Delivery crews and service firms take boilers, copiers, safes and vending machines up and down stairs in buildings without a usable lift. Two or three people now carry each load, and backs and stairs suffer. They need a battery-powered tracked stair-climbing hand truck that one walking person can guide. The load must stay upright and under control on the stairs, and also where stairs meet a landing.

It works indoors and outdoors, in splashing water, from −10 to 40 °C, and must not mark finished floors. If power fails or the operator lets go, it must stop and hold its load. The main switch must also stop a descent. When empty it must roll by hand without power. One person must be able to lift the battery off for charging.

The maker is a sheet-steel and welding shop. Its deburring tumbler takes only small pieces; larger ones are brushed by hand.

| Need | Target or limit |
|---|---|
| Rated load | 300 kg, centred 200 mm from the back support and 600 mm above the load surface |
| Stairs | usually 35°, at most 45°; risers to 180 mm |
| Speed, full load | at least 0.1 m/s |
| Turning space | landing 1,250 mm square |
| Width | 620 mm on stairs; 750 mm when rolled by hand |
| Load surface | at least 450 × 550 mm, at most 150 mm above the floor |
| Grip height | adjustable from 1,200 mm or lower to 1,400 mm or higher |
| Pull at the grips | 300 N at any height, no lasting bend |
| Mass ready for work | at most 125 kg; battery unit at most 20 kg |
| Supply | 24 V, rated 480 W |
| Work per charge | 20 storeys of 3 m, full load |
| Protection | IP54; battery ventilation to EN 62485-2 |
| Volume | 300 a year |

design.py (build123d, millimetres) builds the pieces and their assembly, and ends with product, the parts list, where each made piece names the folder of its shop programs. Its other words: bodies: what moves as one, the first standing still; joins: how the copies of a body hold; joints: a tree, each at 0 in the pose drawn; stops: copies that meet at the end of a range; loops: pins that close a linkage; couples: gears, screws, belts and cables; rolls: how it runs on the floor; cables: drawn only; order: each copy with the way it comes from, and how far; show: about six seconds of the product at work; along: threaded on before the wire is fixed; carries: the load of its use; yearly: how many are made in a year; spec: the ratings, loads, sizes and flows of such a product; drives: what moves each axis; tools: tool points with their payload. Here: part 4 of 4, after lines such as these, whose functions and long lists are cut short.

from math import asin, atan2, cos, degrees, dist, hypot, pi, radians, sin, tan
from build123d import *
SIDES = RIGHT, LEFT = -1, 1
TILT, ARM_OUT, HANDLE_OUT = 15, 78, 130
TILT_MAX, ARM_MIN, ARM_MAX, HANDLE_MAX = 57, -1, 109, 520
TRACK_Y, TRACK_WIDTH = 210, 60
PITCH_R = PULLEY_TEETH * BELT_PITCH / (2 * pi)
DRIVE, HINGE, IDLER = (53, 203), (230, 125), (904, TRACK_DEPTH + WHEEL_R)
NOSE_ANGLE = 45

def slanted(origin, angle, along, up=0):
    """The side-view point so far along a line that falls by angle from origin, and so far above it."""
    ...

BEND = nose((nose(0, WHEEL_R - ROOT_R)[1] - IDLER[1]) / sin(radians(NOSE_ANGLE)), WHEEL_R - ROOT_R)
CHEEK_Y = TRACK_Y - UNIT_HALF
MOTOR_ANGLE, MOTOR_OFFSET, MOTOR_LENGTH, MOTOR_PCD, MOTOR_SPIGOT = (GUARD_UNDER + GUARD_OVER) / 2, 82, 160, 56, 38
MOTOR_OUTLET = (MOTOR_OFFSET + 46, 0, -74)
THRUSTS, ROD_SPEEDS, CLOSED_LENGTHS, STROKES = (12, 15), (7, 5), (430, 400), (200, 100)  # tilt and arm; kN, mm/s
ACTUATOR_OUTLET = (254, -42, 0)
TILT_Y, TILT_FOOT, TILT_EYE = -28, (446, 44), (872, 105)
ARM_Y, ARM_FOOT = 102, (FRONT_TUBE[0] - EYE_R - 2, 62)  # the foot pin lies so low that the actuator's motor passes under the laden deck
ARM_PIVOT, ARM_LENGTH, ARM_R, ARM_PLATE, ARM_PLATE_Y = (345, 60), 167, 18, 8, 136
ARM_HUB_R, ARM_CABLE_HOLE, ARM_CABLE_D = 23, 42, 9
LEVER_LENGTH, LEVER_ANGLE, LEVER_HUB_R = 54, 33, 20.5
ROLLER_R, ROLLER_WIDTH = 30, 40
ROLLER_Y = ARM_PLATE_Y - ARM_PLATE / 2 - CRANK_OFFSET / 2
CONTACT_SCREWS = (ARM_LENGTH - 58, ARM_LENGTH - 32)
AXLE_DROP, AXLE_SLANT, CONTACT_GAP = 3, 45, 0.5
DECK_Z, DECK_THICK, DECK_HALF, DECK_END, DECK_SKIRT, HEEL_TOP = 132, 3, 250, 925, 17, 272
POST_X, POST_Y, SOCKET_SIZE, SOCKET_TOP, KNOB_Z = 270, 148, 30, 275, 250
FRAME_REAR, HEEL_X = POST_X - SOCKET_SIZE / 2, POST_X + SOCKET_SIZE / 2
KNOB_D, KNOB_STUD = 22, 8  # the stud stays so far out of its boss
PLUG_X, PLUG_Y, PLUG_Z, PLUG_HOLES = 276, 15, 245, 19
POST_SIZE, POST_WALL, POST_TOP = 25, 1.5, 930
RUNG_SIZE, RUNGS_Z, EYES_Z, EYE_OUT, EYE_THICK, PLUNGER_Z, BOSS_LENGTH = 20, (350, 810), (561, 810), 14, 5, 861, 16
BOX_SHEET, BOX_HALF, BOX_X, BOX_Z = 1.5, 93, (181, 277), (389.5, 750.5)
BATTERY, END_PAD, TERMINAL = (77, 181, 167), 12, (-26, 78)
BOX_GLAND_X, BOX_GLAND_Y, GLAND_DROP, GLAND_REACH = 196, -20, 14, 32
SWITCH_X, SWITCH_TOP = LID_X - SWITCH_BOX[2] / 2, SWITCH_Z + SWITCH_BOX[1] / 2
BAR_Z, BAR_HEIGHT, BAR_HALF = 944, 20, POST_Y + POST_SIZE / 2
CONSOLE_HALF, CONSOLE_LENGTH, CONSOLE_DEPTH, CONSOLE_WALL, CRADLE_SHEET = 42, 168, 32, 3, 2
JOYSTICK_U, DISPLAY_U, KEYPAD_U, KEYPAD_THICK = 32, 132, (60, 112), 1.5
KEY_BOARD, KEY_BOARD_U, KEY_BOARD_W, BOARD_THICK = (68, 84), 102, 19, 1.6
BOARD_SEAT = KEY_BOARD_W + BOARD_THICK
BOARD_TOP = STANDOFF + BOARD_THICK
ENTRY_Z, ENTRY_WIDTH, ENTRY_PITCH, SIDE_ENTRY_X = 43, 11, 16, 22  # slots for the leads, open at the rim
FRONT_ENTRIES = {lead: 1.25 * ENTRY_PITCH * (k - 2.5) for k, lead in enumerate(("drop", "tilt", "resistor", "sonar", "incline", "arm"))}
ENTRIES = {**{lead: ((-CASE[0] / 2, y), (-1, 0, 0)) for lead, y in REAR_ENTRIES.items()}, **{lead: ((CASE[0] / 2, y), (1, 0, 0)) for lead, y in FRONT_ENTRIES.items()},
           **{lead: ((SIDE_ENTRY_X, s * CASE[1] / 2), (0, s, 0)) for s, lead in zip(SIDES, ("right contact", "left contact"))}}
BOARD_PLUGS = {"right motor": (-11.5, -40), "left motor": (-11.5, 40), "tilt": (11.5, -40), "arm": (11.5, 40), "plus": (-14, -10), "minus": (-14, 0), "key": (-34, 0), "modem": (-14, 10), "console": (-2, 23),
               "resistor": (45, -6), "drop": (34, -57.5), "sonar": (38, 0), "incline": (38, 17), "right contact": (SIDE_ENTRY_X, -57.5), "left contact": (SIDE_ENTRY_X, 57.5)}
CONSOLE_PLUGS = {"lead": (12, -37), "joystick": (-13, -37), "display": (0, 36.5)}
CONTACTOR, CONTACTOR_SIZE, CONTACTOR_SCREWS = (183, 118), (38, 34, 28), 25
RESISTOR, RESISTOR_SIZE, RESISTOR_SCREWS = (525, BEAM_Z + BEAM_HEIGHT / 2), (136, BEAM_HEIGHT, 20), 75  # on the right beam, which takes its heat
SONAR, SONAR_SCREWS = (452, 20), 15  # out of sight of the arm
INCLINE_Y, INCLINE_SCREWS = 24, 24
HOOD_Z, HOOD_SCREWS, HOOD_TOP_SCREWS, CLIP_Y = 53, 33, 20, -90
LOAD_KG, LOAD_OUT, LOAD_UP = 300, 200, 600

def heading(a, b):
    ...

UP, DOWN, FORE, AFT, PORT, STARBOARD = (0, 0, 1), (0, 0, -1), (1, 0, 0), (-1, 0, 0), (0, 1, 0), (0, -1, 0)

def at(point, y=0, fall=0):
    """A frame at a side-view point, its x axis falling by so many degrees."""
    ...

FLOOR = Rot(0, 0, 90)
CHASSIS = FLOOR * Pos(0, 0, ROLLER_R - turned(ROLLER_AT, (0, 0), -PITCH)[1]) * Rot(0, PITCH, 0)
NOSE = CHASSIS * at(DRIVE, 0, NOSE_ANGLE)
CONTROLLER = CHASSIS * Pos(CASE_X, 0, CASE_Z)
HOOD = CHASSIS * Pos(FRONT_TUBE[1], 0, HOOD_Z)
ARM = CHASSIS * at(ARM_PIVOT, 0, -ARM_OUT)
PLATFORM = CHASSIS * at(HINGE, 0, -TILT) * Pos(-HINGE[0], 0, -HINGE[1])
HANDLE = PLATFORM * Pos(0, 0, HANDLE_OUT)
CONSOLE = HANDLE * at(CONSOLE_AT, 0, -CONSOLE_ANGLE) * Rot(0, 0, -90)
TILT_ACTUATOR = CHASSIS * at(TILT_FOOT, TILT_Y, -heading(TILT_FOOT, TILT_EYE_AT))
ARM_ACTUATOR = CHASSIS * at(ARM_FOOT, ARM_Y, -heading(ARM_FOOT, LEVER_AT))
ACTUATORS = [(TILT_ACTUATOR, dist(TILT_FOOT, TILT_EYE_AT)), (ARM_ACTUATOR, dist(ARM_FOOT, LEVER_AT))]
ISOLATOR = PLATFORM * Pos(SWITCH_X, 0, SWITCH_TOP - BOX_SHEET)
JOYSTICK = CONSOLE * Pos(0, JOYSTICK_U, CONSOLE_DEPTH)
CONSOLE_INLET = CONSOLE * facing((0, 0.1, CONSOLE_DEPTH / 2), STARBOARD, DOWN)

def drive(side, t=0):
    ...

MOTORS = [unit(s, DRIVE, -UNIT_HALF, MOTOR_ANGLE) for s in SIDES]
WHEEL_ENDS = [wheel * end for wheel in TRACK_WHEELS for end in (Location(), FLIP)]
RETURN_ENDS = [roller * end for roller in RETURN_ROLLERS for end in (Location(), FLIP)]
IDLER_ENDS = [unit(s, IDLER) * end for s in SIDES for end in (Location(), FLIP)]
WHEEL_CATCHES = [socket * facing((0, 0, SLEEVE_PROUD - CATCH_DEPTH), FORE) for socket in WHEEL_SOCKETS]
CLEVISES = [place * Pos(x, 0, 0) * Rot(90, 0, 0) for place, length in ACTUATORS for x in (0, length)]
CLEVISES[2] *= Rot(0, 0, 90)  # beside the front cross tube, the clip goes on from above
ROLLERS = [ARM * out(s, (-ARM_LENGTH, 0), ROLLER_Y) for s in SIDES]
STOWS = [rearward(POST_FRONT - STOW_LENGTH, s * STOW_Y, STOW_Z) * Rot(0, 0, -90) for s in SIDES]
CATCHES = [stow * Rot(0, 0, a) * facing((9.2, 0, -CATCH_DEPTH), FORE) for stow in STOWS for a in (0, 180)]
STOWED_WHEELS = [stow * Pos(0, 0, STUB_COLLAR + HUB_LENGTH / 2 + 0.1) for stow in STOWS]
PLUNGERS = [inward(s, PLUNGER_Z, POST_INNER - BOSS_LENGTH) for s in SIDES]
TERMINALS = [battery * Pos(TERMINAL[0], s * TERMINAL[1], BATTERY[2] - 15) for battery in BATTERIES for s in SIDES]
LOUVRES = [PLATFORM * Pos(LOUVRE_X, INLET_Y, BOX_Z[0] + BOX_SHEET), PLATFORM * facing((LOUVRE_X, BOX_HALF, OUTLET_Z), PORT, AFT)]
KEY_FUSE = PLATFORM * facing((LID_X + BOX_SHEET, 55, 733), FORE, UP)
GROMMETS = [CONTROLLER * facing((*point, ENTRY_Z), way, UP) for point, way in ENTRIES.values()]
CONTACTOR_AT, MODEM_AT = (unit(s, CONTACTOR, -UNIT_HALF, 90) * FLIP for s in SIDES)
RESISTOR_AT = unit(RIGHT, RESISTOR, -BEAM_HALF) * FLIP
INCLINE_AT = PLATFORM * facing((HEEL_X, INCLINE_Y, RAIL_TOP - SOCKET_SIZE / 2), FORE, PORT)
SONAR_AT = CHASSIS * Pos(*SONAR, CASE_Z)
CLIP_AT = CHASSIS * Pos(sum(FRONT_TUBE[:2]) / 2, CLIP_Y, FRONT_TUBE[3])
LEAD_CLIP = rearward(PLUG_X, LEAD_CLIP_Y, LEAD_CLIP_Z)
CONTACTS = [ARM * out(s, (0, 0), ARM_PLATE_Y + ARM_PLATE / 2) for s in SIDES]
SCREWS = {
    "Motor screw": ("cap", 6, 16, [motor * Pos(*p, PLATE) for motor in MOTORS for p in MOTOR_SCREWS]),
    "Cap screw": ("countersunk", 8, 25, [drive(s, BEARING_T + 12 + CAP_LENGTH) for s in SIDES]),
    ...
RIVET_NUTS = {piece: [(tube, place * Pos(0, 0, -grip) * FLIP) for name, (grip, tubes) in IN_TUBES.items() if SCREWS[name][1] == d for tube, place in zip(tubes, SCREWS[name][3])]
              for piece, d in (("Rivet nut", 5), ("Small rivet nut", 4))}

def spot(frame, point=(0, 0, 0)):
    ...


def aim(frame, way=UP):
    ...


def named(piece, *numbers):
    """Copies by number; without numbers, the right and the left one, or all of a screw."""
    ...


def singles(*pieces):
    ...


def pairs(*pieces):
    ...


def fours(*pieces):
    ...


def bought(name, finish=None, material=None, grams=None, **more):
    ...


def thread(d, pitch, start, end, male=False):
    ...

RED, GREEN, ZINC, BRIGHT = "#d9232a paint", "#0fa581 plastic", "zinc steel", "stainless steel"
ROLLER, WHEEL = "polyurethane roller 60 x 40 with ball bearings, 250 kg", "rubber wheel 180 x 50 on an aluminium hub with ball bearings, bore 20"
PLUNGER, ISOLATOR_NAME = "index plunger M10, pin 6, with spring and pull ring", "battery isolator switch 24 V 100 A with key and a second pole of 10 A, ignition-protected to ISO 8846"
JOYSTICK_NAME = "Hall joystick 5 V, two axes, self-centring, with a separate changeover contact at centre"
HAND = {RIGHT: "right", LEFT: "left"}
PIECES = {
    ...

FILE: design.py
    "Vent patch": bought("self-adhesive vent membrane 20 x 20", "black plastic", "felt", 0.1),
    "Louvre": bought("self-adhesive louvre 76 x 17 with splash-proof filter fleece, 3.3 cm2 free", "black plastic", "plastic", 4),
    "Arm grommet": bought("sleeve grommet 9 x 16", "black rubber", "rubber", 1),
    "Rivet nut": bought("blind rivet nut M5, flush", ZINC, "steel", 2, threads=[thread(5, 0.8, (0, 0, 0), (0, 0, 11))]),
    "Small rivet nut": bought("blind rivet nut M4, flush", ZINC, "steel", 1, threads=[thread(4, 0.7, (0, 0, 0), (0, 0, 11))]),
    "Contactor": bought("main contactor 24 V 100 A, coil 4 W", "black plastic", "plastic", 190),
    "Braking resistor": bought("braking resistor 3.3 ohm in an aluminium case, 100 W, 300 W for 40 s, IP65", "aluminium", "aluminium", 260),
    "Modem": bought("GSM modem 12 V 2 W with built-in aerial", "grey plastic", "plastic", 45),
    "Ultrasonic sensor": bought("ultrasonic distance sensor 12 V 0.5 W, output 0 to 10 V", "black plastic", "plastic", 45, threads=[thread(4, 0.7, (s * SONAR_SCREWS, 0, 0), (s * SONAR_SCREWS, 0, 9)) for s in SIDES]),
    "Drop sensor": bought("optical distance sensor 12 V 0.5 W, output 0 to 10 V", "black plastic", "plastic", 25, threads=[thread(3, 0.5, (3, s * HOOD_TOP_SCREWS, 0), (3, s * HOOD_TOP_SCREWS, -8)) for s in SIDES]),
    "Incline sensor": bought("inertial tilt sensor 12 V 0.5 W, output 0 to 10 V", "black plastic", "plastic", 40),
    "Contact sensor": bought("inductive proximity switch 12 V 0.1 W, PNP, switches at 1.5 mm", BRIGHT, "stainless steel", 40),
    "Cable clip": bought("P-clip 5 mm", ZINC, "steel", 3),
    "Roller tread": bought(ROLLER, "#e8a012 plastic", "TPU", 80),
    "Roller hub": bought(ROLLER, "steel", "steel", 230),
    "Wheel tyre": bought(WHEEL, "#45474d rubber", "rubber", 950),
    "Wheel hub": bought(WHEEL, "aluminium", "aluminium", 750),
    "Wheel washer": bought("large washer ISO 7093 8", ZINC, "steel", 6),
    "Ball catch": bought("spring ball plunger M4x9, heavy spring 12 to 18 N", BRIGHT, "stainless steel", 1, threads=[thread(4, 0.7, (0, 0, 9), (0, 0, 0.9), True)]),
    "Wheel catch": bought("spring ball plunger M8x16, heavy spring 36 to 60 N", BRIGHT, "stainless steel", 4, threads=[thread(8, 1.25, (0, 0, 17.5), (0, 0, 1.5), True)]),
    "Locking knob": bought("star knob 22, M10 x 30 with cone and dog point", "black plastic", "steel", 30, threads=[thread(10, 1.5, (0, 0, KNOB_STUD), (0, 0, -BOSS_LENGTH - 1.5), True)]),
    "Plunger body": bought(PLUNGER, ZINC, "steel", 14, threads=[thread(10, 1.5, (0, 0, 0), (0, 0, 1 - BOSS_LENGTH), True)]),
    "Plunger pin": bought(PLUNGER, BRIGHT, "stainless steel", 11),
    "Power socket": bought("two-pole battery connector 50 A with pilot contact, fixed half", "#c0201e plastic", "PC", 35),
    "Power plug": bought("two-pole battery plug 50 A with pilot contact, on the lead", "#c0201e plastic", "PC", 35),
    "Battery": bought("sealed lead battery 12 V 20 Ah", "dark grey plastic", "ABS", 6300,
                      threads=[thread(5, 0.8, (TERMINAL[0], s * TERMINAL[1], BATTERY[2] - 15), (TERMINAL[0], s * TERMINAL[1], BATTERY[2] - 25)) for s in SIDES]),
    "Main fuse": bought("terminal fuse 58 V 50 A, ignition-protected, with insulating bush", "black plastic", "plastic", 20),
    "Key fuse": bought("blade fuse 32 V 5 A in a sealed self-adhesive holder", "black plastic", "plastic", 10),
    "Isolator": bought(ISOLATOR_NAME, "black plastic", "plastic", 90, threads=[thread(20, 1.5, (0, 0, 0), (0, 0, 12), True)]),
    "Isolator key": bought(ISOLATOR_NAME, "#d9232a plastic", "plastic", 10),
    "Isolator nut": bought("panel nut M20x1.5", "chrome", "brass", 6, threads=[thread(20, 1.5, (0, 0, 0), (0, 0, 4))]),
    "Carry handle": bought("folding chest handle 90, to weld on", BRIGHT, "stainless steel", 110),
    "Bumper": bought("self-adhesive rubber bumper 16 x 3", "black rubber", "rubber", 0.6),
    "Spring pin": bought("spring pin ISO 8752 5x28", "blackened steel", "spring steel", 2),
    "Display": bought("LCD module 16 x 2, 5 V 0.2 W", "#3d3a78 plastic", "glass", 15),
    "Joystick": bought(JOYSTICK_NAME, "black rubber", "plastic", 35, threads=[thread(22, 1, (0, 0, 0), (0, 0, -10), True)]),
    "Joystick lever": bought(JOYSTICK_NAME, "black plastic", "plastic", 8),
    "Joystick nut": bought("panel nut M22x1", "black plastic", "PA6", 1, threads=[thread(22, 1, (0, 0, 0), (0, 0, 3))]),
    "Console socket": bought("panel socket M12, 8 poles", "chrome", "brass", 14, threads=[thread(12, 1, (0, 0, 0), (0, 0, -12), True)]),
    "Socket nut": bought("panel nut M12x1", "chrome", "brass", 2, threads=[thread(12, 1, (0, 0, 0), (0, 0, 3))]),
    "Console plug": bought("angled plug M12, 8 poles, on the coiled lead", "black plastic", "plastic", 15),
}

SET_NUTS = [(f"{piece}-{k}", tube, place, "platform" if tube.startswith(("Heel", "Platform")) else "chassis") for piece, nuts in RIVET_NUTS.items() for k, (tube, place) in enumerate(nuts, 1)]

BODIES = {
    "chassis": named("Track beam"),
    "arm": singles("Arm tube", "Arm crank right", "Arm crank left") + pairs("Arm plate", "Arm lever", "Flange bush", "Contact sensor", "Contact screw", "Arm grommet") + ["Clevis pin-4", "E-clip-4"],
    "platform": singles("Heel tube", "Tip tube", "Tip plate", "Clevis base", "Plug bracket", "Deck", "Incline sensor", "Power socket", "Power plug", "Band", "Back plate", "Cradle side right",
                        "Cradle side left", "Battery case", "Battery lid", "Switch housing", "Battery gasket", "Carry handle", "Gland", "Gland nut", "Main fuse", "Key fuse", "Isolator", "Isolator nut", "Lead clip screw")
                + pairs("Platform rail", "Rod lug", "Socket tube", "Platform gusset", "Hinge ear", "Hinge boss", "Locking knob", "Post", "Rung", "Stow socket", "Plunger body", "Stub axle", "Wheel washer", "Wheel screw",
                        "Hanger pin", "Bumper", "Louvre", "Battery", "End pad", "Clevis screw", "Rail screw", "Incline screw", "Deck screw", "Connector screw", "Terminal screw", "Fuse screw", "Battery lid screw")
                + fours("Screw boss", "Ball catch", "Lid pad", "Strap eye", "Box seal", "Housing seal") + named("Flange bush", 3, 4) + ["Vent patch-2", "Clevis pin-2", "E-clip-2", "Cable clip-2"]
                + [name for name, *_, body in SET_NUTS if body == "platform"],
    "handle": singles("Handle bar", "Handle bow right", "Handle bow left", "Console cradle", "Console shell", "Console base", "Console gasket", "Vent patch", "Keypad", "Console board", "Display", "Joystick", "Joystick nut",
                      "Console socket", "Socket nut", "Console plug")
              + pairs("Handle tube", "Handle eye", "Bow plug", "Cradle bolt", "Key board screw", "Console screw", "Console foot screw") + fours("Spring pin"),
    "isolator key": ["Isolator key-1"],
    "joystick": ["Joystick lever-1"],
}


def joint(name, kind, on, frame, axis, moves=None, **more):
    return {"name": name, "type": kind, "on": on, "moves": moves or name, "at": spot(frame), "axis": aim(frame, axis), **more}


JOINTS = [
    joint("tilt", "hinge", "chassis", CHASSIS * at(HINGE), STARBOARD, "platform", range=[-TILT, TILT_MAX - TILT]),
    joint("arm", "hinge", "chassis", ARM, STARBOARD, range=[ARM_MIN - ARM_OUT, ARM_MAX - ARM_OUT]),
    joint("handle", "slide", "platform", HANDLE * Pos(POST_X, 0, POST_TOP - HANDLE_OUT), UP, range=[POST_TOP - BAR_Z + BAR_HEIGHT / 2 - HANDLE_OUT, HANDLE_MAX - HANDLE_OUT], comes_out=True,
          after={"right plunger": 7, "left plunger": 7}, holds_by=["Plunger pin-1", "Handle tube-1"]),
    joint("isolator", "hinge", "platform", ISOLATOR, UP, "isolator key", range=[0, 90], holds_by=["Isolator key-1", "Isolator-1"]),
    joint("joystick", "ball", "handle", JOYSTICK, UP, range=[-15, 15], holds_by=["Joystick lever-1", "Joystick-1"]),
]
JOINS, COUPLES, LOOPS = [], [], []


def actuator(name):
    return [f"{name.capitalize()} actuator {part}-1" for part in ("housing", "tube", "rod")]


def join(how, first, *others):
    JOINS.extend([first, other, how] for other in others)


for name, (place, length), closed, link in zip(("tilt", "arm"), ACTUATORS, CLOSED_LENGTHS, ("platform", "arm")):
    BODIES[f"{name} actuator"], BODIES[f"{name} rod"] = actuator(name)[:2], actuator(name)[2:]
    JOINTS += [joint(f"{name} actuator", "hinge", "chassis", place, PORT), joint(f"{name} rod", "slide", f"{name} actuator", place * Pos(closed - 100, 0, 0), FORE)]
    LOOPS.append({"between": [f"{name} rod", link], "at": spot(place, (length, 0, 0)), "axis": aim(FLOOR, PORT)})

for k, s in enumerate(SIDES, 1):
    hand, ends, idler_ends = HAND[s], (2 * k - 1, 2 * k), (2 * k + 3, 2 * k + 4)
    BODIES[f"{hand} track"] = [f"{piece}-{k}" for piece in ("Drive shaft", "Gearmotor output", "Motor key", "Pulley key", "Drive pulley", "Drive bearing inner ring", "Shaft cap", "Cap screw")]
    BODIES[f"{hand} bend wheel"] = [f"Track wheel-{k}", *named("Wheel bearing outer ring", *ends)]
    BODIES[f"{hand} idler"] = [f"Track wheel-{k + 2}", *named("Wheel bearing outer ring", *idler_ends)]
    BODIES[f"{hand} return roller"] = [f"Return roller-{k}", *named("Return bearing outer ring", *ends)]
    BODIES[f"{hand} axle"] = [f"Roller axle-{k}", f"E-clip-{k + 4}"]
    BODIES[f"{hand} roller"] = [f"Roller hub-{k}", f"Roller tread-{k}"]
    BODIES[f"{hand} wheel"] = [f"Wheel hub-{k}", f"Wheel tyre-{k}"]
    BODIES[f"{hand} plunger"] = [f"Plunger pin-{k}"]
    JOINTS += [joint(f"{hand} {name}", "hinge", "chassis", CHASSIS * at(centre, s * TRACK_Y), PORT) for name, centre in (("track", DRIVE), ("bend wheel", BEND), ("idler", IDLER), ("return roller", HINGE))]
    JOINTS += [joint(f"{hand} axle", "turn-slide", "arm", ARM * at((-ARM_LENGTH, 0), s * ROLLER_Y, -AXLE_SLANT), AFT, about=aim(ARM, PORT), range={"slide": [0, AXLE_DROP]},
                     holds_by="load", after={"arm": -ARM_OUT}),  # the floor holds it up; off the floor it drops to its stop
               joint(f"{hand} roller", "hinge", f"{hand} axle", ROLLERS[k - 1], (0, 0, s)), joint(f"{hand} wheel", "hinge", "platform", STOWED_WHEELS[k - 1], UP),
               joint(f"{hand} plunger", "slide", "platform", PLUNGERS[k - 1], UP, range=[0, 7], holds_by=[f"Plunger pin-{k}", f"Plunger body-{k}"])]
    COUPLES += [{"follows": f"{hand} {name}", "drive": f"{hand} track", "between": [f"Track wheel-{n}", f"Drive pulley-{k}"], "belt": f"Track-{k}"} for name, n in (("bend wheel", k), ("idler", k + 2))]
    COUPLES += [{"follows": f"{hand} return roller", "drive": f"{hand} track", "between": [f"Return roller-{k}", f"Drive pulley-{k}"], "belt": f"Track-{k}", "crossed": True}]

    # MIG welds on the chassis, arm, platform and upright; TIG on the handle and the stainless battery box
    join("weld", f"Track beam-{k}", f"Side plate {hand}-1", f"Inner cheek-{k}", f"Beam end plate-{k}", f"Sleeve-{k}", "Mid cross tube-1", "Front cross tube-1")
    join("weld", f"Nose beam-{k}", f"Side plate {hand}-1", f"Inner cheek-{k}", f"End block {hand}-1", f"Wheel socket-{k}", f"Catch boss-{k}")
    join("weld", f"Inner cheek-{k}", f"End block {hand}-1", "Nose cross tube-1", "Cover bar-1")
    join("weld", f"Beam end plate-{k}", *named("Idler fork", *ends))
    join("weld", "Mid cross tube-1", f"Tilt foot lug-{k}")
    join("weld", "Front cross tube-1", f"Arm foot lug-{k}", f"Rest bracket-{k}")
    join("weld", "Arm tube-1", f"Arm plate-{k}", f"Arm crank {hand}-1", f"Arm lever-{k}")
    join("weld", f"Arm plate-{k}", f"Arm crank {hand}-1")
    join("weld", f"Platform rail-{k}", f"Socket tube-{k}", f"Platform gusset-{k}", "Tip tube-1", "Tip plate-1")
    join("weld", f"Socket tube-{k}", f"Platform gusset-{k}", f"Hinge ear-{k}", f"Screw boss-{k}")
    join("weld", f"Platform gusset-{k}", "Heel tube-1", f"Hinge boss-{k}")
    join("weld", f"Hinge ear-{k}", f"Hinge boss-{k}")
    join("weld", "Clevis base-1", f"Rod lug-{k}")
    join("weld", f"Post-{k}", *named("Rung"), "Band-1", "Back plate-1", f"Screw boss-{k + 2}", *named("Strap eye", k, k + 2))
    join("weld", "Back plate-1", f"Cradle side {hand}-1", f"Stow socket-{k}")
    join("weld", "Battery case-1", f"Hanger pin-{k}")
    join("weld", "Handle bar-1", f"Handle tube-{k}", f"Handle eye-{k}")
    join("weld", f"Handle bow {hand}-1", f"Bow plug-{k}")
    join("snap", f"Arm plate-{k}", f"Arm grommet-{k}")
    join("press", f"Handle bow {hand}-1", *named("Spring pin", k, k + 2))
    join("press", f"Handle tube-{k}", *named("Spring pin", k, k + 2))
    join("press", f"Gearmotor-{k}", *named("Motor dowel", *ends))
    join("press", "Arm tube-1", f"Flange bush-{k}")
    join("press", f"Hinge boss-{k}", f"Flange bush-{k + 2}")
    join("press", f"Bearing plate {hand}-1", f"Drive bearing outer ring-{k}")
    join("press", f"Return roller-{k}", *named("Return bearing outer ring", *ends))
    join("press", f"Track wheel-{k}", *named("Wheel bearing outer ring", *ends))
    join("press", f"Track wheel-{k + 2}", *named("Wheel bearing outer ring", *idler_ends))
for name, tube, *_ in SET_NUTS:
    join("crimp", tube, name)
join("weld", "Heel tube-1", "Plug bracket-1")
join("weld", "Tip tube-1", "Tip plate-1")
join("weld", "Battery lid-1", "Switch housing-1")
join("weld", "Battery case-1", "Carry handle-1")
join("press", "Controller case-1", *named("Standoff", 1, 2, 3, 4), *named("Clinch nut", 1, 2, 3, 4))
join("press", "Controller case-1", *named("Grommet", *range(1, len(GROMMETS) + 1)))
join("glue", "Controller case-1", *named("Corner seal", 1, 2, 3, 4), *named("Heat pad"))
join("glue", "Controller lid-1", "Lid gasket-1")
join("glue", "Console base-1", "Console gasket-1", "Vent patch-1")
join("glue", "Console shell-1", "Keypad-1", "Display-1")
join("glue", "Battery lid-1", *fours("Lid pad"), "Battery gasket-1", "Key fuse-1")
join("glue", "Switch housing-1", *fours("Housing seal"), "Vent patch-2")
join("glue", "Battery case-1", *pairs("End pad", "Bumper", "Louvre"), *fours("Box seal"))
join("press", "Power socket-1", "Power plug-1")  # its contact springs hold it
join("press", "Console socket-1", "Console plug-1")  # its coupling nut holds it


def put(names, frame=None, way=UP, travel=60):
    step = {"put": [names] if isinstance(names, str) else names}
    return {**step, "from": aim(frame, way), "travel": travel} if frame else step


def led(names, frame, *moves):
    """Put in by several straight moves, given from its place outward."""
    return {"put": [names] if isinstance(names, str) else names, "path": [aim(frame, move) for move in moves]}


def fit(piece, places, way=UP, travel=60, first=1):
    """A step for each copy, along its own axis."""
    return [put(f"{piece}-{k}", place, way, travel) for k, place in enumerate(places, first)]


def screw_in(name, *numbers):
    """Screws that point the same way go in together."""
    _, _, length, places = SCREWS[name]
    ways = {}
    for k in numbers or range(1, len(places) + 1):
        ways.setdefault(tuple(aim(places[k - 1])), []).append(f"{name}-{k}")
    return [{"put": names, "from": list(way), "travel": length + 6} for way, names in ways.items()]


def set_nuts(body):
    """The rivet nuts of a coated frame."""
    ways = {}
    for name, _, place, on in SET_NUTS:
        if on == body:
            ways.setdefault(tuple(aim(place, DOWN)), []).append(name)
    return [{"put": names, "from": list(way), "travel": 20} for way, names in ways.items()]


def group(name, steps, frame=None, way=UP, travel=100, moves=()):
    return [{"group": name, "steps": steps}, led(f"@{name}", frame, *moves) if moves else put(f"@{name}", frame, way, travel)]


def track_unit(k, s):
    """The welded frame of one track."""
    hand, outward = HAND[s], (0, s, 0)
    return [put(f"Track beam-{k}"), put(f"Sleeve-{k}", CHASSIS, (0, -s, 0), 100), put(f"Beam end plate-{k}", CHASSIS, FORE), put(named("Idler fork", 2 * k - 1, 2 * k), CHASSIS, FORE),
            put(f"Side plate {hand}-1", CHASSIS, outward), put(f"Nose beam-{k}", CHASSIS, (0, -s, 0), 100), put(f"Wheel socket-{k}", CHASSIS, outward, 100),
            put(f"Catch boss-{k}", NOSE, DOWN, 30), put(f"End block {hand}-1", NOSE, AFT), put(f"Inner cheek-{k}", CHASSIS, (0, -s, 0))]


def wheel_set(n):
    """A track wheel with its two bearings."""
    first, second = (put([f"Wheel bearing outer ring-{m}", f"Wheel bearing inner ring-{m}"], WHEEL_ENDS[m - 1], UP, 20) for m in (2 * n - 1, 2 * n))
    return [put(f"Track wheel-{n}"), first, put(f"Bearing spacer-{n}", WHEEL_ENDS[2 * n - 1], UP, 70), second]


def running_gear(k, s):
    hand, outward, ends = HAND[s], (0, s, 0), (2 * k - 1, 2 * k)
    steps = [led([f"Gearmotor-{k}", f"Gearmotor output-{k}"], CHASSIS * at(DRIVE, 0, MOTOR_ANGLE), (0, -5 * s, 0), (0, 0, 150)), put(named("Motor dowel", *ends), CHASSIS, outward, 25),
             *screw_in("Motor screw", *range(4 * k - 3, 4 * k + 1)),
             *group(f"{hand} shaft", [put(f"Drive shaft-{k}"), put([f"Motor key-{k}", f"Pulley key-{k}"], drive(s), FORE, 20)], CHASSIS, outward, 185),
             put(f"Drive pulley-{k}", CHASSIS, outward, 110),
             *group(f"{hand} bend set", [*wheel_set(k), put(f"Bend axle-{k}", CHASSIS, outward, 90), *[put(f"Bend spacer-{m}", WHEEL_ENDS[m - 1], UP, 15) for m in ends]], CHASSIS, DOWN),
             *screw_in("Side plate screw", k), *screw_in("Cheek screw", k),
             put(f"Long guide-{k}", CHASSIS, DOWN), put(f"Short guide-{k}", NOSE, DOWN), *screw_in("Guide screw", *range(4 * k - 3, 4 * k + 1), 2 * k + 7, 2 * k + 8),
             *group(f"{hand} idler set", wheel_set(k + 2), CHASSIS, FORE), put(named("Idler shim", *ends), CHASSIS, UP), put(f"Idler axle-{k}", CHASSIS, outward, 120),
             {"put": [f"Track-{k}"], "in_place": "wound"},  # slipped on from the side while the return roller is out
             *group(f"{hand} bearing set", [put(f"Bearing plate {hand}-1"), put([f"Drive bearing outer ring-{k}", f"Drive bearing inner ring-{k}"], CHASSIS, (0, -s, 0), 30)], CHASSIS, outward, 40),
             *screw_in("Bearing plate screw", *ends), put(f"Shaft cap-{k}", CHASSIS, outward, 20), *screw_in("Cap screw", k)]
    for m in ends:
        eye = [put(f"Tension eye-{m}"), *[put(f"{piece}-{m}", CHASSIS, AFT, 50) for piece in ("Tension rod", "Tension lock nut", "Tension nut")]]
        steps += [*group(f"tensioner {m}", eye, IDLER_ENDS[m - 1], UP, 30), *screw_in("Eye screw", m)]
    return steps


def return_set(k, s):
    """The roller goes down onto the slack track with a lug in a pocket. A drift through the side plate's screw hole keeps it there until the hinge pin takes it up."""
    bearings = [put([f"Return bearing outer ring-{m}", f"Return bearing inner ring-{m}"], RETURN_ENDS[m - 1], UP, 20) for m in (2 * k - 1, 2 * k)]
    return group(f"{HAND[s]} return set", [put(f"Return roller-{k}"), *bearings], CHASSIS * at(HINGE, 0, NOSE_ANGLE / 2), UP, 70)


def pinned(k):
    return [put(f"Clevis pin-{k}", CLEVISES[k - 1], UP, 45), put(f"E-clip-{k}", CLEVISES[k - 1], AFT, 20)]


ARM_STEPS = [put("Arm tube-1"), *[put(f"Arm lever-{k}", ARM, PORT, 100) for k in (1, 2)],
             *[put(piece, ARM, (0, s, 0), 100) for k, s in enumerate(SIDES, 1) for piece in (f"Arm crank {HAND[s]}-1", f"Arm plate-{k}")],
             *[put(f"Flange bush-{k}", ARM, (0, s, 0), 40) for k, s in enumerate(SIDES, 1)],
             *[put([f"Roller hub-{k}", f"Roller tread-{k}"], ARM, AFT, 70) for k in (1, 2)], *fit("Roller axle", ROLLERS, UP, 80), *fit("E-clip", ROLLERS, AFT, 20, 5),
             *fit("Contact sensor", CONTACTS, UP, 20), *screw_in("Contact screw"), *fit("Arm grommet", CONTACTS, UP, 25)]
CONTROLLER_STEPS = [put("Controller case-1"), put(fours("Standoff"), CONTROLLER, DOWN, 20), put(fours("Clinch nut"), CONTROLLER, UP, 70), {"put": fours("Corner seal"), "in_place": "poured"},
                    put(named("Heat pad"), CONTROLLER, UP, 70), put("Drive board-1", CONTROLLER, UP, 70), put(fours("Lid spacer"), CONTROLLER, UP, 60)]
# Once all leads are plugged in, they go into their slots with their grommets, and the lid closes on them
WIRING_STEPS = [put(named("Grommet", *range(1, len(GROMMETS) + 1)), CONTROLLER, UP, 25),
                *group("controller lid", [put("Controller lid-1"), put("Lid gasket-1", CONTROLLER, DOWN, 30)], CONTROLLER, UP, 200), *screw_in("Case lid screw")]
BELLY_STEPS = [*CONTROLLER_STEPS, put("Belly guard-1", CONTROLLER, DOWN, 100), *screw_in("Case screw"), put("Ultrasonic sensor-1", CHASSIS, UP, 40), *screw_in("Sonar screw")]
FRAME_STEPS = [put("Tip tube-1"), *[put(f"Platform rail-{k}", PLATFORM, (0, s, 0)) for k, s in enumerate(SIDES, 1)], put("Tip plate-1", PLATFORM, FORE), put(named("Socket tube"), PLATFORM, UP),
               *[put(f"Screw boss-{k}", PLATFORM, (0, -s, 0), 30) for k, s in enumerate(SIDES, 1)], *[put(f"Platform gusset-{k}", PLATFORM, (0, -s, 0), 30) for k, s in enumerate(SIDES, 1)],
               put(named("Hinge ear"), PLATFORM, AFT), *[put(f"Hinge boss-{k}", PLATFORM, (0, s, 0), 50) for k, s in enumerate(SIDES, 1)], put("Heel tube-1", PLATFORM, DOWN),
               put("Plug bracket-1", PLATFORM, UP), *[put(f"Flange bush-{k + 2}", PLATFORM, (0, s, 0), 40) for k, s in enumerate(SIDES, 1)],
               *group("rod clevis", [put("Clevis base-1"), put(named("Rod lug"), PLATFORM, AFT)], PLATFORM, AFT), *screw_in("Clevis screw"), *screw_in("Rail screw"),
               *set_nuts("platform"), put("Incline sensor-1", PLATFORM, FORE, 30), *screw_in("Incline screw"), put("Power socket-1", PLATFORM, AFT, 30), *screw_in("Connector screw"),
               put("Cable clip-2", LEAD_CLIP, UP, 20), *screw_in("Lead clip screw")]
UPRIGHT_STEPS = [put("Back plate-1"), put(singles("Cradle side right", "Cradle side left"), PLATFORM, AFT), put(named("Stow socket"), PLATFORM, AFT, 130),
                 *[put(f"Post-{k}", PLATFORM, (0, s, 0)) for k, s in enumerate(SIDES, 1)], put([*named("Rung"), "Band-1"], PLATFORM, FORE),
                 *[put(named("Strap eye", k, k + 2), PLATFORM, (0, s, 0)) for k, s in enumerate(SIDES, 1)], *fit("Screw boss", PLUNGERS, UP, 30, 3)]
LID_STEPS = [put("Battery lid-1"), put("Switch housing-1", PLATFORM, AFT), {"put": fours("Housing seal"), "in_place": "poured"}, led("Vent patch-2", PLATFORM, (0, 0, 10), (70, 0, 0)),
             led(["Isolator-1"], PLATFORM, (0, 0, -16), (70, 0, 0)), put("Isolator nut-1", PLATFORM, UP, 20),
             {**put("Isolator key-1", PLATFORM, UP, 30), "turn": {"at": spot(ISOLATOR), "axis": aim(ISOLATOR), "angle": 90}},
             put([*fours("Lid pad"), "Battery gasket-1", "Key fuse-1"], PLATFORM, FORE, 40)]
BOX_STEPS = [put("Battery case-1"), *[put(f"Hanger pin-{k}", PLATFORM, (0, s, 0), 20) for k, s in enumerate(SIDES, 1)], put("Carry handle-1", PLATFORM, UP, 20), put(named("End pad"), PLATFORM, AFT, 120),
             put(named("Bumper"), PLATFORM, FORE, 20), {"put": fours("Box seal"), "in_place": "poured"}, *fit("Louvre", LOUVRES, UP, 20), put("Gland-1", PLATFORM, DOWN, 20), put("Gland nut-1", PLATFORM, UP, 20),
             *group("lower battery", [put("Battery-1"), *screw_in("Terminal screw", 1, 2)], PLATFORM, AFT, 120),
             *group("upper battery", [put("Battery-2"), put("Main fuse-1", PLATFORM, UP, 30), *screw_in("Terminal screw", 3), *screw_in("Fuse screw")], PLATFORM, AFT, 120),
             *group("battery lid", LID_STEPS, PLATFORM, AFT), *screw_in("Battery lid screw")]
CONSOLE_STEPS = [put("Console shell-1"), put("Keypad-1", CONSOLE, UP, 20), put("Display-1", CONSOLE, DOWN, 40), put(["Joystick-1", "Joystick lever-1"], CONSOLE, UP, 70),
                 put("Joystick nut-1", CONSOLE, DOWN, 40), put("Console socket-1", CONSOLE_INLET, UP, 20), led("Socket nut-1", CONSOLE, (0, 10, 0), (0, 0, -30)), put("Console board-1", CONSOLE, DOWN, 40),
                 *screw_in("Key board screw"), *group("console back", [put("Console base-1"), put(singles("Console gasket", "Vent patch"), CONSOLE, UP, 30)], CONSOLE, DOWN, 30),
                 put(named("Console screw"), CONSOLE, DOWN, 40)]
HANDLE_STEPS = [put("Handle bar-1"), put(named("Handle tube"), HANDLE, DOWN, 100), *[put(f"Handle eye-{k}", HANDLE, (0, s, 0), 40) for k, s in enumerate(SIDES, 1)],
                *[step for k, s in enumerate(SIDES, 1) for step in (*group(f"{HAND[s]} bow", [put(f"Handle bow {HAND[s]}-1"), put(f"Bow plug-{k}", HANDLE, (0, -s, 0), 20)], HANDLE, UP),
                                                                    put(named("Spring pin", k, k + 2), HANDLE, (0, s, 0), 40))],
                put("Console cradle-1", CONSOLE, UP, 120), *screw_in("Cradle bolt"), *group("console", CONSOLE_STEPS, CONSOLE, PORT, 200), *screw_in("Console foot screw")]

ORDER = [
    *track_unit(1, RIGHT),
    *group("mid cross member", [put("Mid cross tube-1"), put(named("Tilt foot lug"), CHASSIS, FORE)], CHASSIS, PORT),
    *group("front cross member", [put("Front cross tube-1"), put(named("Arm foot lug") + named("Rest bracket"), CHASSIS, UP)], CHASSIS, PORT),
    put(singles("Nose cross tube", "Cover bar"), CHASSIS, PORT),
    *group("left track frame", track_unit(2, LEFT), CHASSIS, PORT),

    *set_nuts("chassis"), *fit("Wheel catch", WHEEL_CATCHES, UP, 25), put("Braking resistor-1", RESISTOR_AT, UP, 40), *screw_in("Resistor screw"),
    put("Contactor-1", CONTACTOR_AT, UP, 40), put(named("Cheek unit screw", 1, 2), CONTACTOR_AT, UP, 100), put("Modem-1", MODEM_AT, UP, 40), *screw_in("Cheek unit screw", 3, 4),
    *running_gear(1, RIGHT), *running_gear(2, LEFT), *return_set(1, RIGHT), *return_set(2, LEFT),
    *group("arm", ARM_STEPS, CHASSIS, DOWN, 150), *[put(f"Arm pin-{k}", CHASSIS, (0, s, 0), 140) for k, s in enumerate(SIDES, 1)], *screw_in("Arm pin screw"),
    put(singles("Nose cover right", "Nose cover left"), NOSE, UP, 150), *[step for numbers in ((1, 2), (3,), (4, 5), (6,)) for step in screw_in("Nose cover screw", *numbers)],
    put(singles("Beam cover right", "Beam cover left"), CHASSIS, UP, 100), *screw_in("Beam cover screw"),
    put(actuator("arm"), CHASSIS, UP, 120), *pinned(3), *pinned(4),
    *group("drop sensor", [put("Sensor hood-1"), put("Drop sensor-1", CHASSIS, DOWN, 40), *screw_in("Drop sensor screw")], CHASSIS, FORE), *screw_in("Hood screw"),
    put("Cable clip-1", CHASSIS, UP, 20), *screw_in("Clip screw"),
    *group("belly", BELLY_STEPS, CHASSIS, moves=((0, 0, -30), (-520, 0, 0))), *screw_in("Belly screw"), *screw_in("Belly top screw"),
    put(actuator("tilt"), CHASSIS, UP, 150), *pinned(1), *WIRING_STEPS,
    put("Motor cover-1", CHASSIS * at(DRIVE, 0, MOTOR_ANGLE), AFT, 200), *screw_in("Cover bar screw"), *screw_in("Motor cover screw"),
    *group("platform frame", FRAME_STEPS, PLATFORM, UP, 200), *[put(f"Hinge pin-{k}", CHASSIS, (0, -s, 0), 125) for k, s in enumerate(SIDES, 1)], *screw_in("Side plate screw", 3, 4), *pinned(2),
    put("Deck-1", PLATFORM, UP, 160), *screw_in("Deck screw"),
    *group("upright", UPRIGHT_STEPS, PLATFORM, UP, 170), *[led(f"Locking knob-{k}", PLATFORM, (0, -24 * s, 0), (0, 0, 50), (200, 0, 0)) for k, s in enumerate(SIDES, 1)],
    *group("battery box", BOX_STEPS, PLATFORM, moves=((0, 0, 32), (-200, 0, 0))), led("Power plug-1", PLATFORM, (0, 0, 24), (200, 0, 0)),
    *group("handle", HANDLE_STEPS, PLATFORM, UP, 550), *[put([f"Plunger body-{k}", f"Plunger pin-{k}"], PLUNGERS[k - 1], UP, 35) for k in (1, 2)], put("Console plug-1", CONSOLE_INLET, UP, 20),
    *[step for k, stow in enumerate(STOWS, 1) for step in (
        *group(f"stowed wheel {k}", [put(f"Stub axle-{k}"), put([f"Wheel hub-{k}", f"Wheel tyre-{k}"], stow, UP, 80), put(f"Wheel washer-{k}", stow, UP, 15), *screw_in("Wheel screw", k)], stow, UP, 100),
        *fit("Ball catch", CATCHES[2 * k - 2:2 * k], UP, 15, 2 * k - 1))],
]


def cable(d, finish, *points):
    """points: (body, frame, place) or (body, frame, place, way); without a way it follows its neighbours."""
    spots = [Vector(spot(frame, place)) for _, frame, place, *_ in points]
    legs = [(b - a).normalized() for a, b in zip(spots, spots[1:])]
    ways = [Vector(aim(p[1], p[3])) if len(p) > 3 else legs[max(k - 1, 0)] + legs[min(k, len(legs) - 1)] for k, p in enumerate(points)]
    return {"d": d, "finish": finish, "through": [[p[0], list(place), [round(v, 4) for v in way.normalized()]] for p, place, way in zip(points, spots, ways)]}


def along(body, frame, *points):
    """Points of a cable on one body: a place, or (place, way)."""
    return [(body, frame, *(p if len(p) == 2 else (p,))) for p in points]


def turned_back(outlet, across, ahead):
    """Out of a forward outlet, and round a half circle that starts so far ahead and ends so far across."""
    half, start = Vector(across) / 2, Vector(outlet) + Vector(FORE) * ahead
    onward = Vector(FORE) * half.length
    return [(outlet, FORE), *[(tuple(start + half * (1 - cos(a)) + onward * sin(a)), tuple(onward * cos(a) + half * sin(a))) for a in map(radians, range(0, 181, 45))]]


def to_board(lead):
    """In at its slot in the controller's wall and down to its plug."""
    (point, outward), (x, y) = ENTRIES[lead], BOARD_PLUGS[lead]
    mouth, inward = Vector(*point, ENTRY_Z), -Vector(outward)
    foot = Vector(x, y, BOARD_TOP + 7)
    slope = min(1, (foot - mouth).dot(inward) / 50) ** 2
    return along("chassis", CONTROLLER, (tuple(mouth - inward * 3), tuple(inward)), (tuple(mouth + inward * 4), tuple(inward)), (tuple(foot), tuple(inward * slope + Vector(DOWN))))


def from_terminal(k, lift=1):
    """A ring lug under a battery's terminal screw."""
    return ("platform", TERMINALS[k], (-5, 0, lift), AFT)


def box_to_plug(s):
    """Out of the battery box, forward of the motor cover's reach, and down to the plug; s is 0 for the key wire."""
    y, inside, axis = BOX_GLAND_Y + s * CORE, 0 if s else -3.6, BOX_Z[0] - GLAND_DROP
    return along("platform", PLATFORM, ((BOX_GLAND_X + inside, y, BOX_Z[0] + 12), DOWN), ((BOX_GLAND_X + inside, y, axis + 9), DOWN), ((BOX_GLAND_X + 9, y, axis + inside), FORE),
                 ((BOX_GLAND_X + GLAND_REACH, y, axis + inside), FORE), ((250 + inside, y + 12, 350), (0.1, 0.5, -1)),
                 ((PLUG_X - 8, PLUG_Y + s * 8, PLUG_Z + 58), DOWN), ((PLUG_X - 8, PLUG_Y + s * 8, PLUG_Z + 52), DOWN))


def from_socket(s):
    return along("platform", PLATFORM, ((PLUG_X - 8, PLUG_Y + s * 8, PLUG_Z - 12), DOWN), ((PLUG_X - 8, PLUG_Y + s * 8, PLUG_Z - 22), DOWN), (258, 4 - s * 6, 165))


def at_contactor(up, way):
    return ("chassis", CHASSIS, (CONTACTOR[0] + 9, CONTACTOR_SIZE[2] - CHEEK_Y, CONTACTOR[1] + up), way)


def coiled(*points):
    """The coiled length of the console's lead, round a line through points on the platform."""
    line = Edge.make_spline([Vector(p) for p in points])
    count = 4 * round(line.length / COIL_PITCH)
    turns = []
    for k in range(count + 1):
        way, a = line.tangent_at(k / count), k * pi / 2
        across = Vector(PORT).cross(way).normalized()
        side = way.cross(across)
        place = line.position_at(k / count) + (across * cos(a) + side * sin(a)) * COIL_R
        turns.append(("platform", PLATFORM, tuple(place), tuple((side * cos(a) - across * sin(a)) * COIL_R + way * COIL_PITCH / (2 * pi))))
    return turns


CORE, COIL_R, COIL_PITCH = 2.3, 7.5, 10
PLUS, MINUS, BLACK = "#c0201e plastic", "black plastic", "black rubber"
KEY_PLUGS = {name: (v, KEY_BOARD_U + u) for name, (v, u) in CONSOLE_PLUGS.items()}

# Supply rails
#   +24 V bus: two 12 V 20 Ah batteries in series, 50 A fuse, isolator, plug, contactor; cores of 6 mm2. It feeds the four bridges and the braking resistor, and nothing else.
#     Going down, the motors charge the batteries, with 200 W at most; from 29 V a chopper passes up to 255 W to the resistor, and over 31 V the brakes close.
#   +24 V key: batteries, 5 A fuse, the isolator's second pole, the plug's pilot contact; cores of 0.75 mm2. It feeds the contactor's coil, the brakes (fused 2 A) and the logic (fused 1 A).
#     The red isolator cuts it: the bus can't feed the key wire, so both spring brakes close with it, also while the load drives the motors.
#   +12 V: a step-down converter for 42 V on the drive board: gate drivers, sensors, console, modem. Regulators make +5 V and +3.3 V of it.
# Loads
#   Track motors, 17 A each: a bridge of four N-channel MOSFETs with driver, and a shunt with its own amplifier in each leg, read both ways; two encoder channels each. One hybrid cable a motor.
#     Brakes, 0.6 A each: a low-side switch each, with an 18 V clamp that closes them in 0.03 s.
#   Tilt and arm actuators, 10 A each: the same bridge with one shunt each; a potentiometer each gives their place. One hybrid cable an actuator.
#   Braking resistor, 9 A, and contactor coil, 0.17 A: a low-side switch and a cable each. Drop, ultrasonic, incline and two contact sensors: a divider, an input and a cable each.
#   Console: a screened lead on seven-pole plugs: 12 V, an RS-485 pair with a TVS array at each end, and two wires that no processor drives. Modem: 12 V and a serial pair.
#     READY: a latch that the start key sets, with the joystick at centre, and the stop key clears. Without it nothing moves; with it, deck and arm move while the tracks stand.
#     ENABLE: READY and the joystick's own contact. When it falls the brakes close, and the track bridges hold the load 0.4 s longer.
CABLES = [
    cable(4.4, MINUS, from_terminal(1), *along("platform", PLATFORM, ((193, 58, 566), STARBOARD), ((193, -55, 570), STARBOARD), ((186, -78, 596), UP), ((186, -78, 703), UP)), (*from_terminal(2)[:3], FORE)),
    cable(4.4, MINUS, from_terminal(0), *along("platform", PLATFORM, ((186, -58, 553), PORT), ((190, -25, 515), DOWN)), *box_to_plug(RIGHT)),
    cable(4.4, PLUS, from_terminal(3, 11), *along("platform", PLATFORM, ((194, 52, 726), (0, -1, -0.3)), ((185, 22, 692), (-0.1, -0.4, -1)), ((SWITCH_X + 4, 9, SWITCH_TOP - 33), AFT))),
    cable(4.4, PLUS, *along("platform", PLATFORM, ((SWITCH_X + 4, -9, SWITCH_TOP - 33), FORE), ((184, -9, 640), DOWN), ((184, -14, 540), DOWN)), *box_to_plug(LEFT)),
    cable(4.4, PLUS, *from_socket(LEFT), *along("chassis", CHASSIS, (224, -22, 140), (197, -75, 130)), at_contactor(11, STARBOARD)),
    cable(4.4, PLUS, at_contactor(-11, PORT), *along("chassis", CHASSIS, (190, -85, 106), ((186, -42, 90), (0.2, 1, -0.6))), *to_board("plus")),
    cable(4.4, MINUS, *from_socket(RIGHT), *along("chassis", CHASSIS, (220, -2, 134), ((194, -14, 102), DOWN)), *to_board("minus")),
    # The key wire: battery, fuse, the isolator's second pole, pilot contact, contactor coil, and with the coil's return to the board
    cable(2.2, PLUS, from_terminal(3, 0.5), ("platform", KEY_FUSE, (0, -15, 6), PORT)),
    cable(2.2, PLUS, ("platform", KEY_FUSE, (0, 15, 6), PORT), *along("platform", PLATFORM, ((182, 12, 700), DOWN), ((SWITCH_X + 14, 0, SWITCH_TOP - 33), AFT))),
    cable(2.2, PLUS, *along("platform", PLATFORM, ((SWITCH_X - 12, 0, SWITCH_TOP - 35), DOWN), ((160, 0, 652), FORE), ((181, -2, 630), DOWN), ((181, -20, 500), DOWN)), *box_to_plug(0)),
    cable(2.2, PLUS, *from_socket(0), *along("chassis", CHASSIS, (222, -14, 136), (192, -75, 124)), at_contactor(4, STARBOARD)),
    cable(4.5, BLACK, at_contactor(-2, PORT), *along("chassis", CHASSIS, (188, -70, 116), ((184, -12, 96), (0, 1, -0.9))), *to_board("key")),
    cable(3.5, BLACK, ("chassis", MODEM_AT, (0, 0, 18), UP), *along("chassis", CHASSIS, (184, 80, 118), ((182, 26, 98), (0, -1, -0.9))), *to_board("modem")),
    *[cable(7.5, BLACK, ("chassis", motor, MOTOR_OUTLET, DOWN), *along("chassis", CHASSIS, ((172, s * 56, 104), (0.3, -0.4 * s, -1))), *to_board(f"{HAND[s]} motor")) for s, motor in zip(SIDES, MOTORS)],
    # The tilt actuator's lead flexes at each move: its loop of R27 leaves it the length to bend on 3.5 diameters or more, also with the deck closed
    cable(7, BLACK, *along("tilt actuator", TILT_ACTUATOR, *turned_back(ACTUATOR_OUTLET, (0, 34, 42), 10), ((160, -21, 34), AFT), ((92, -30, 41), AFT), ((45, -32, 41), AFT)),
          ("chassis", CHASSIS, (395, -45, 85)), *to_board("tilt")),
    cable(5.5, "grey rubber", ("chassis", RESISTOR_AT, (-RESISTOR_SIZE[0] / 2, -12, 12), AFT), *along("chassis", CHASSIS, (432, -140, 79), (400, -80, 104), (368, -22, 97)), *to_board("resistor")),
    cable(7, BLACK, ("arm actuator", ARM_ACTUATOR, ACTUATOR_OUTLET, FORE), ("chassis", CHASSIS, (440, 20 + FRONT_ENTRIES["arm"], 80)), *to_board("arm")),
    cable(4, BLACK, *along("chassis", HOOD, ((11, -12, 5), UP), ((11, -12, 11), UP), ((4, -35, 28), STARBOARD)), *along("chassis", CLIP_AT, ((11, 8, 4), STARBOARD), ((11, -8, 4), STARBOARD)),
          *along("chassis", CHASSIS, (828, -132, 74), ((785, -156, 74), AFT), ((680, -156, 74), AFT), ((610, -140, 66), AFT), ((470, -140, 66), AFT), (430, -122, 74), (368, -64, 83)), *to_board("drop")),
    cable(4, BLACK, ("platform", INCLINE_AT, (0, 0, 16), UP), ("chassis", CHASSIS, (376, INCLINE_Y, 108), DOWN), *to_board("incline")),
    cable(3, BLACK, *along("chassis", SONAR_AT, ((0, 0, 26), UP), ((-22, -4, 40), AFT)), *to_board("sonar")),
    *[cable(3, BLACK, *along("arm", contact, ((8 - CONTACT_SCREWS[0], 0, 6.5), FORE), ((-ARM_CABLE_HOLE - 12, 0, 10), FORE), ((-ARM_CABLE_HOLE, 0, -1), DOWN), ((-ARM_CABLE_HOLE, 0, -15), DOWN)),
            *along("chassis", CHASSIS, (324, s * 115, 29), ((314, s * 118, 40), (-0.6, 0, 0.8)), (296, s * 118, 62), ((290, s * 98, 80), (0, -s, 0.3))), *to_board(f"{HAND[s]} contact")) for s, contact in zip(SIDES, CONTACTS)],
    cable(5, BLACK, ("handle", CONSOLE_INLET, (32, 0, 29), FORE), ("handle", HANDLE, (174, 0, 906)), ("platform", PLATFORM, (154, 0, 938)), ("platform", PLATFORM, (138, 0, 840)),
          *coiled((127, 0, 816), (111, 0, 718), (113, 0, 618), (125, 0, 516), (143, 8, 430), (162, 22, 385), (195, 34, 371), (232, 42, 364), (250, 46, 332), (260, 47, 295)),
          *along("platform", LEAD_CLIP, ((11, 8, 4), STARBOARD), ((11, -8, 4), STARBOARD)), ("platform", PLATFORM, (258, 44, 165)),
          *along("chassis", CHASSIS, (218, 38, 134), ((192, 33, 102), DOWN)), *to_board("console")),
    cable(2.5, BLACK, *along("handle", CONSOLE, ((0, 12, CONSOLE_DEPTH / 2), PORT), (10, 21, 9), (12, 50, 7), ((*KEY_PLUGS["lead"], KEY_BOARD_W), UP))),
    cable(2.5, BLACK, *along("handle", CONSOLE, ((0, JOYSTICK_U + 11, 14), PORT), (-7, 56, 9), ((*KEY_PLUGS["joystick"], KEY_BOARD_W), UP))),
    cable(1.2, "grey plastic", *along("handle", CONSOLE, ((-14, DISPLAY_U + 11, CONSOLE_DEPTH - CONSOLE_WALL - 2), PORT), ((-7, DISPLAY_U + 18, BOARD_SEAT + 4), FORE), ((0, KEY_PLUGS["display"][1] + 4.5, BOARD_SEAT + 1.5), STARBOARD))),
    # The cord that pulls both plungers
    cable(2, BLACK, ("right plunger", PLUNGERS[0], (0, 0, 35)), ("platform", PLATFORM, (POST_X, 0, PLUNGER_Z - 8)), ("left plunger", PLUNGERS[1], (0, 0, 35))),
]


def actuator_drive(name, thrust, pivot, foot, eyes, speed):
    """Its thrust on the lever at two places of the eye: rated where the lever is shortest under load, peak where the load is greatest."""
    rated, peak = (int(thrust * dist(pivot, foot) * abs(sin(radians(heading(foot, eye) - heading(foot, pivot))))) for eye in eyes)
    return {"joint": name, "by": actuator(name)[::2], "rated": rated, "peak": peak, "speed": speed, "brake": True}


ARM_LIFTS = degrees(asin((ARM_PIVOT[1] - ROLLER_R) / ARM_LENGTH))  # its rollers meet a level floor
SHOW_ROLL = 200
SHOW_TURN = round(degrees(SHOW_ROLL / PITCH_R))

product = {
    "name": "Tracked stair-climbing load carrier with stabilising arm, 300 kg",
    "yearly": 300,
    "pieces": PIECES,
    "bodies": BODIES,
    "joins": JOINS,
    "joints": JOINTS,
    "loops": LOOPS,
    "couples": COUPLES,
    "stops": [{"joint": "handle", "at": JOINTS[2]["range"][0], "between": ["Handle bar-1", "Post-1"]},
              *[{"joint": f"{HAND[s]} axle.slide", "at": AXLE_DROP, "between": [f"Roller axle-{k}", f"Arm plate-{k}"]} for k, s in enumerate(SIDES, 1)]],
    # Tracks: 17 A at 24 V gives 75 Nm at 33 rpm, 0.13 m/s; with the drag of the guides, 410 kg ask 60 Nm a side on 35 degrees and 68 Nm on 45.
    # Arm: lifting the full load off the tracks asks 415 Nm with the deck flat and 540 Nm at 15 degrees of tilt, where the actuator gives 600. The actuators' screws hold without power.
    "drives": [*[{"joint": f"{HAND[s]} track", "by": [f"Gearmotor-{k}", f"Gearmotor output-{k}"], "rated": 75, "peak": 120, "speed": 200, "brake": True} for k, s in enumerate(SIDES, 1)],
               actuator_drive("tilt", THRUSTS[0], HINGE, TILT_FOOT, 2 * [TILT_EYE], 2),
               actuator_drive("arm", THRUSTS[1], ARM_PIVOT, ARM_FOOT, [slanted(ARM_PIVOT, -angle - LEVER_ANGLE, LEVER_LENGTH) for angle in (ARM_MAX, ARM_LIFTS)], 6)],
    # On stairs the deck leans back past level, 2 degrees on 35 and 11 on 45. The weight then meets the track at x = 560 and 520: between two nosings at every step,
    # and so near the arm that its rollers are on the top landing before the machine tips.
    "tools": [{"on": "Deck-1", "at": spot(PLATFORM, (HEEL_X + LOAD_OUT, 0, DECK_Z + LOAD_UP)), "payload_kg": LOAD_KG}],
    "carries": [{"on": ["Deck-1"], "newtons": 2950}],
    "rolls": {"along": aim(FLOOR, FORE), "wheels": [[f"{HAND[s]} roller", f"Roller tread-{k}"] for k, s in enumerate(SIDES, 1)]},
    "cables": CABLES,
    "order": ORDER,
    "show": [{"move": {"roll": SHOW_ROLL, "right track": SHOW_TURN, "left track": SHOW_TURN}, "seconds": 1.5},
             {"move": {"tilt": 14, "arm": -45}, "seconds": 1.5},
             {"move": {"tilt": 0, "arm": 0}, "seconds": 1.5},
             {"move": {"tilt": -TILT, "roll": 0, "right track": 0, "left track": 0}, "seconds": 1.5},
             {"move": {"tilt": 0}, "seconds": 1}],
    "spec": {"grams": 111000, "volts": 24, "watts": 480, "ip": 54,
             "loads": [{"on": "Handle bar-1", "newtons": 300, "way": aim(PLATFORM, AFT)}, {"joint": "arm", "newton_metres": 540}, {"joint": "tilt", "newton_metres": 1230},
                       {"joint": "right track", "newton_metres": 75}]},
}
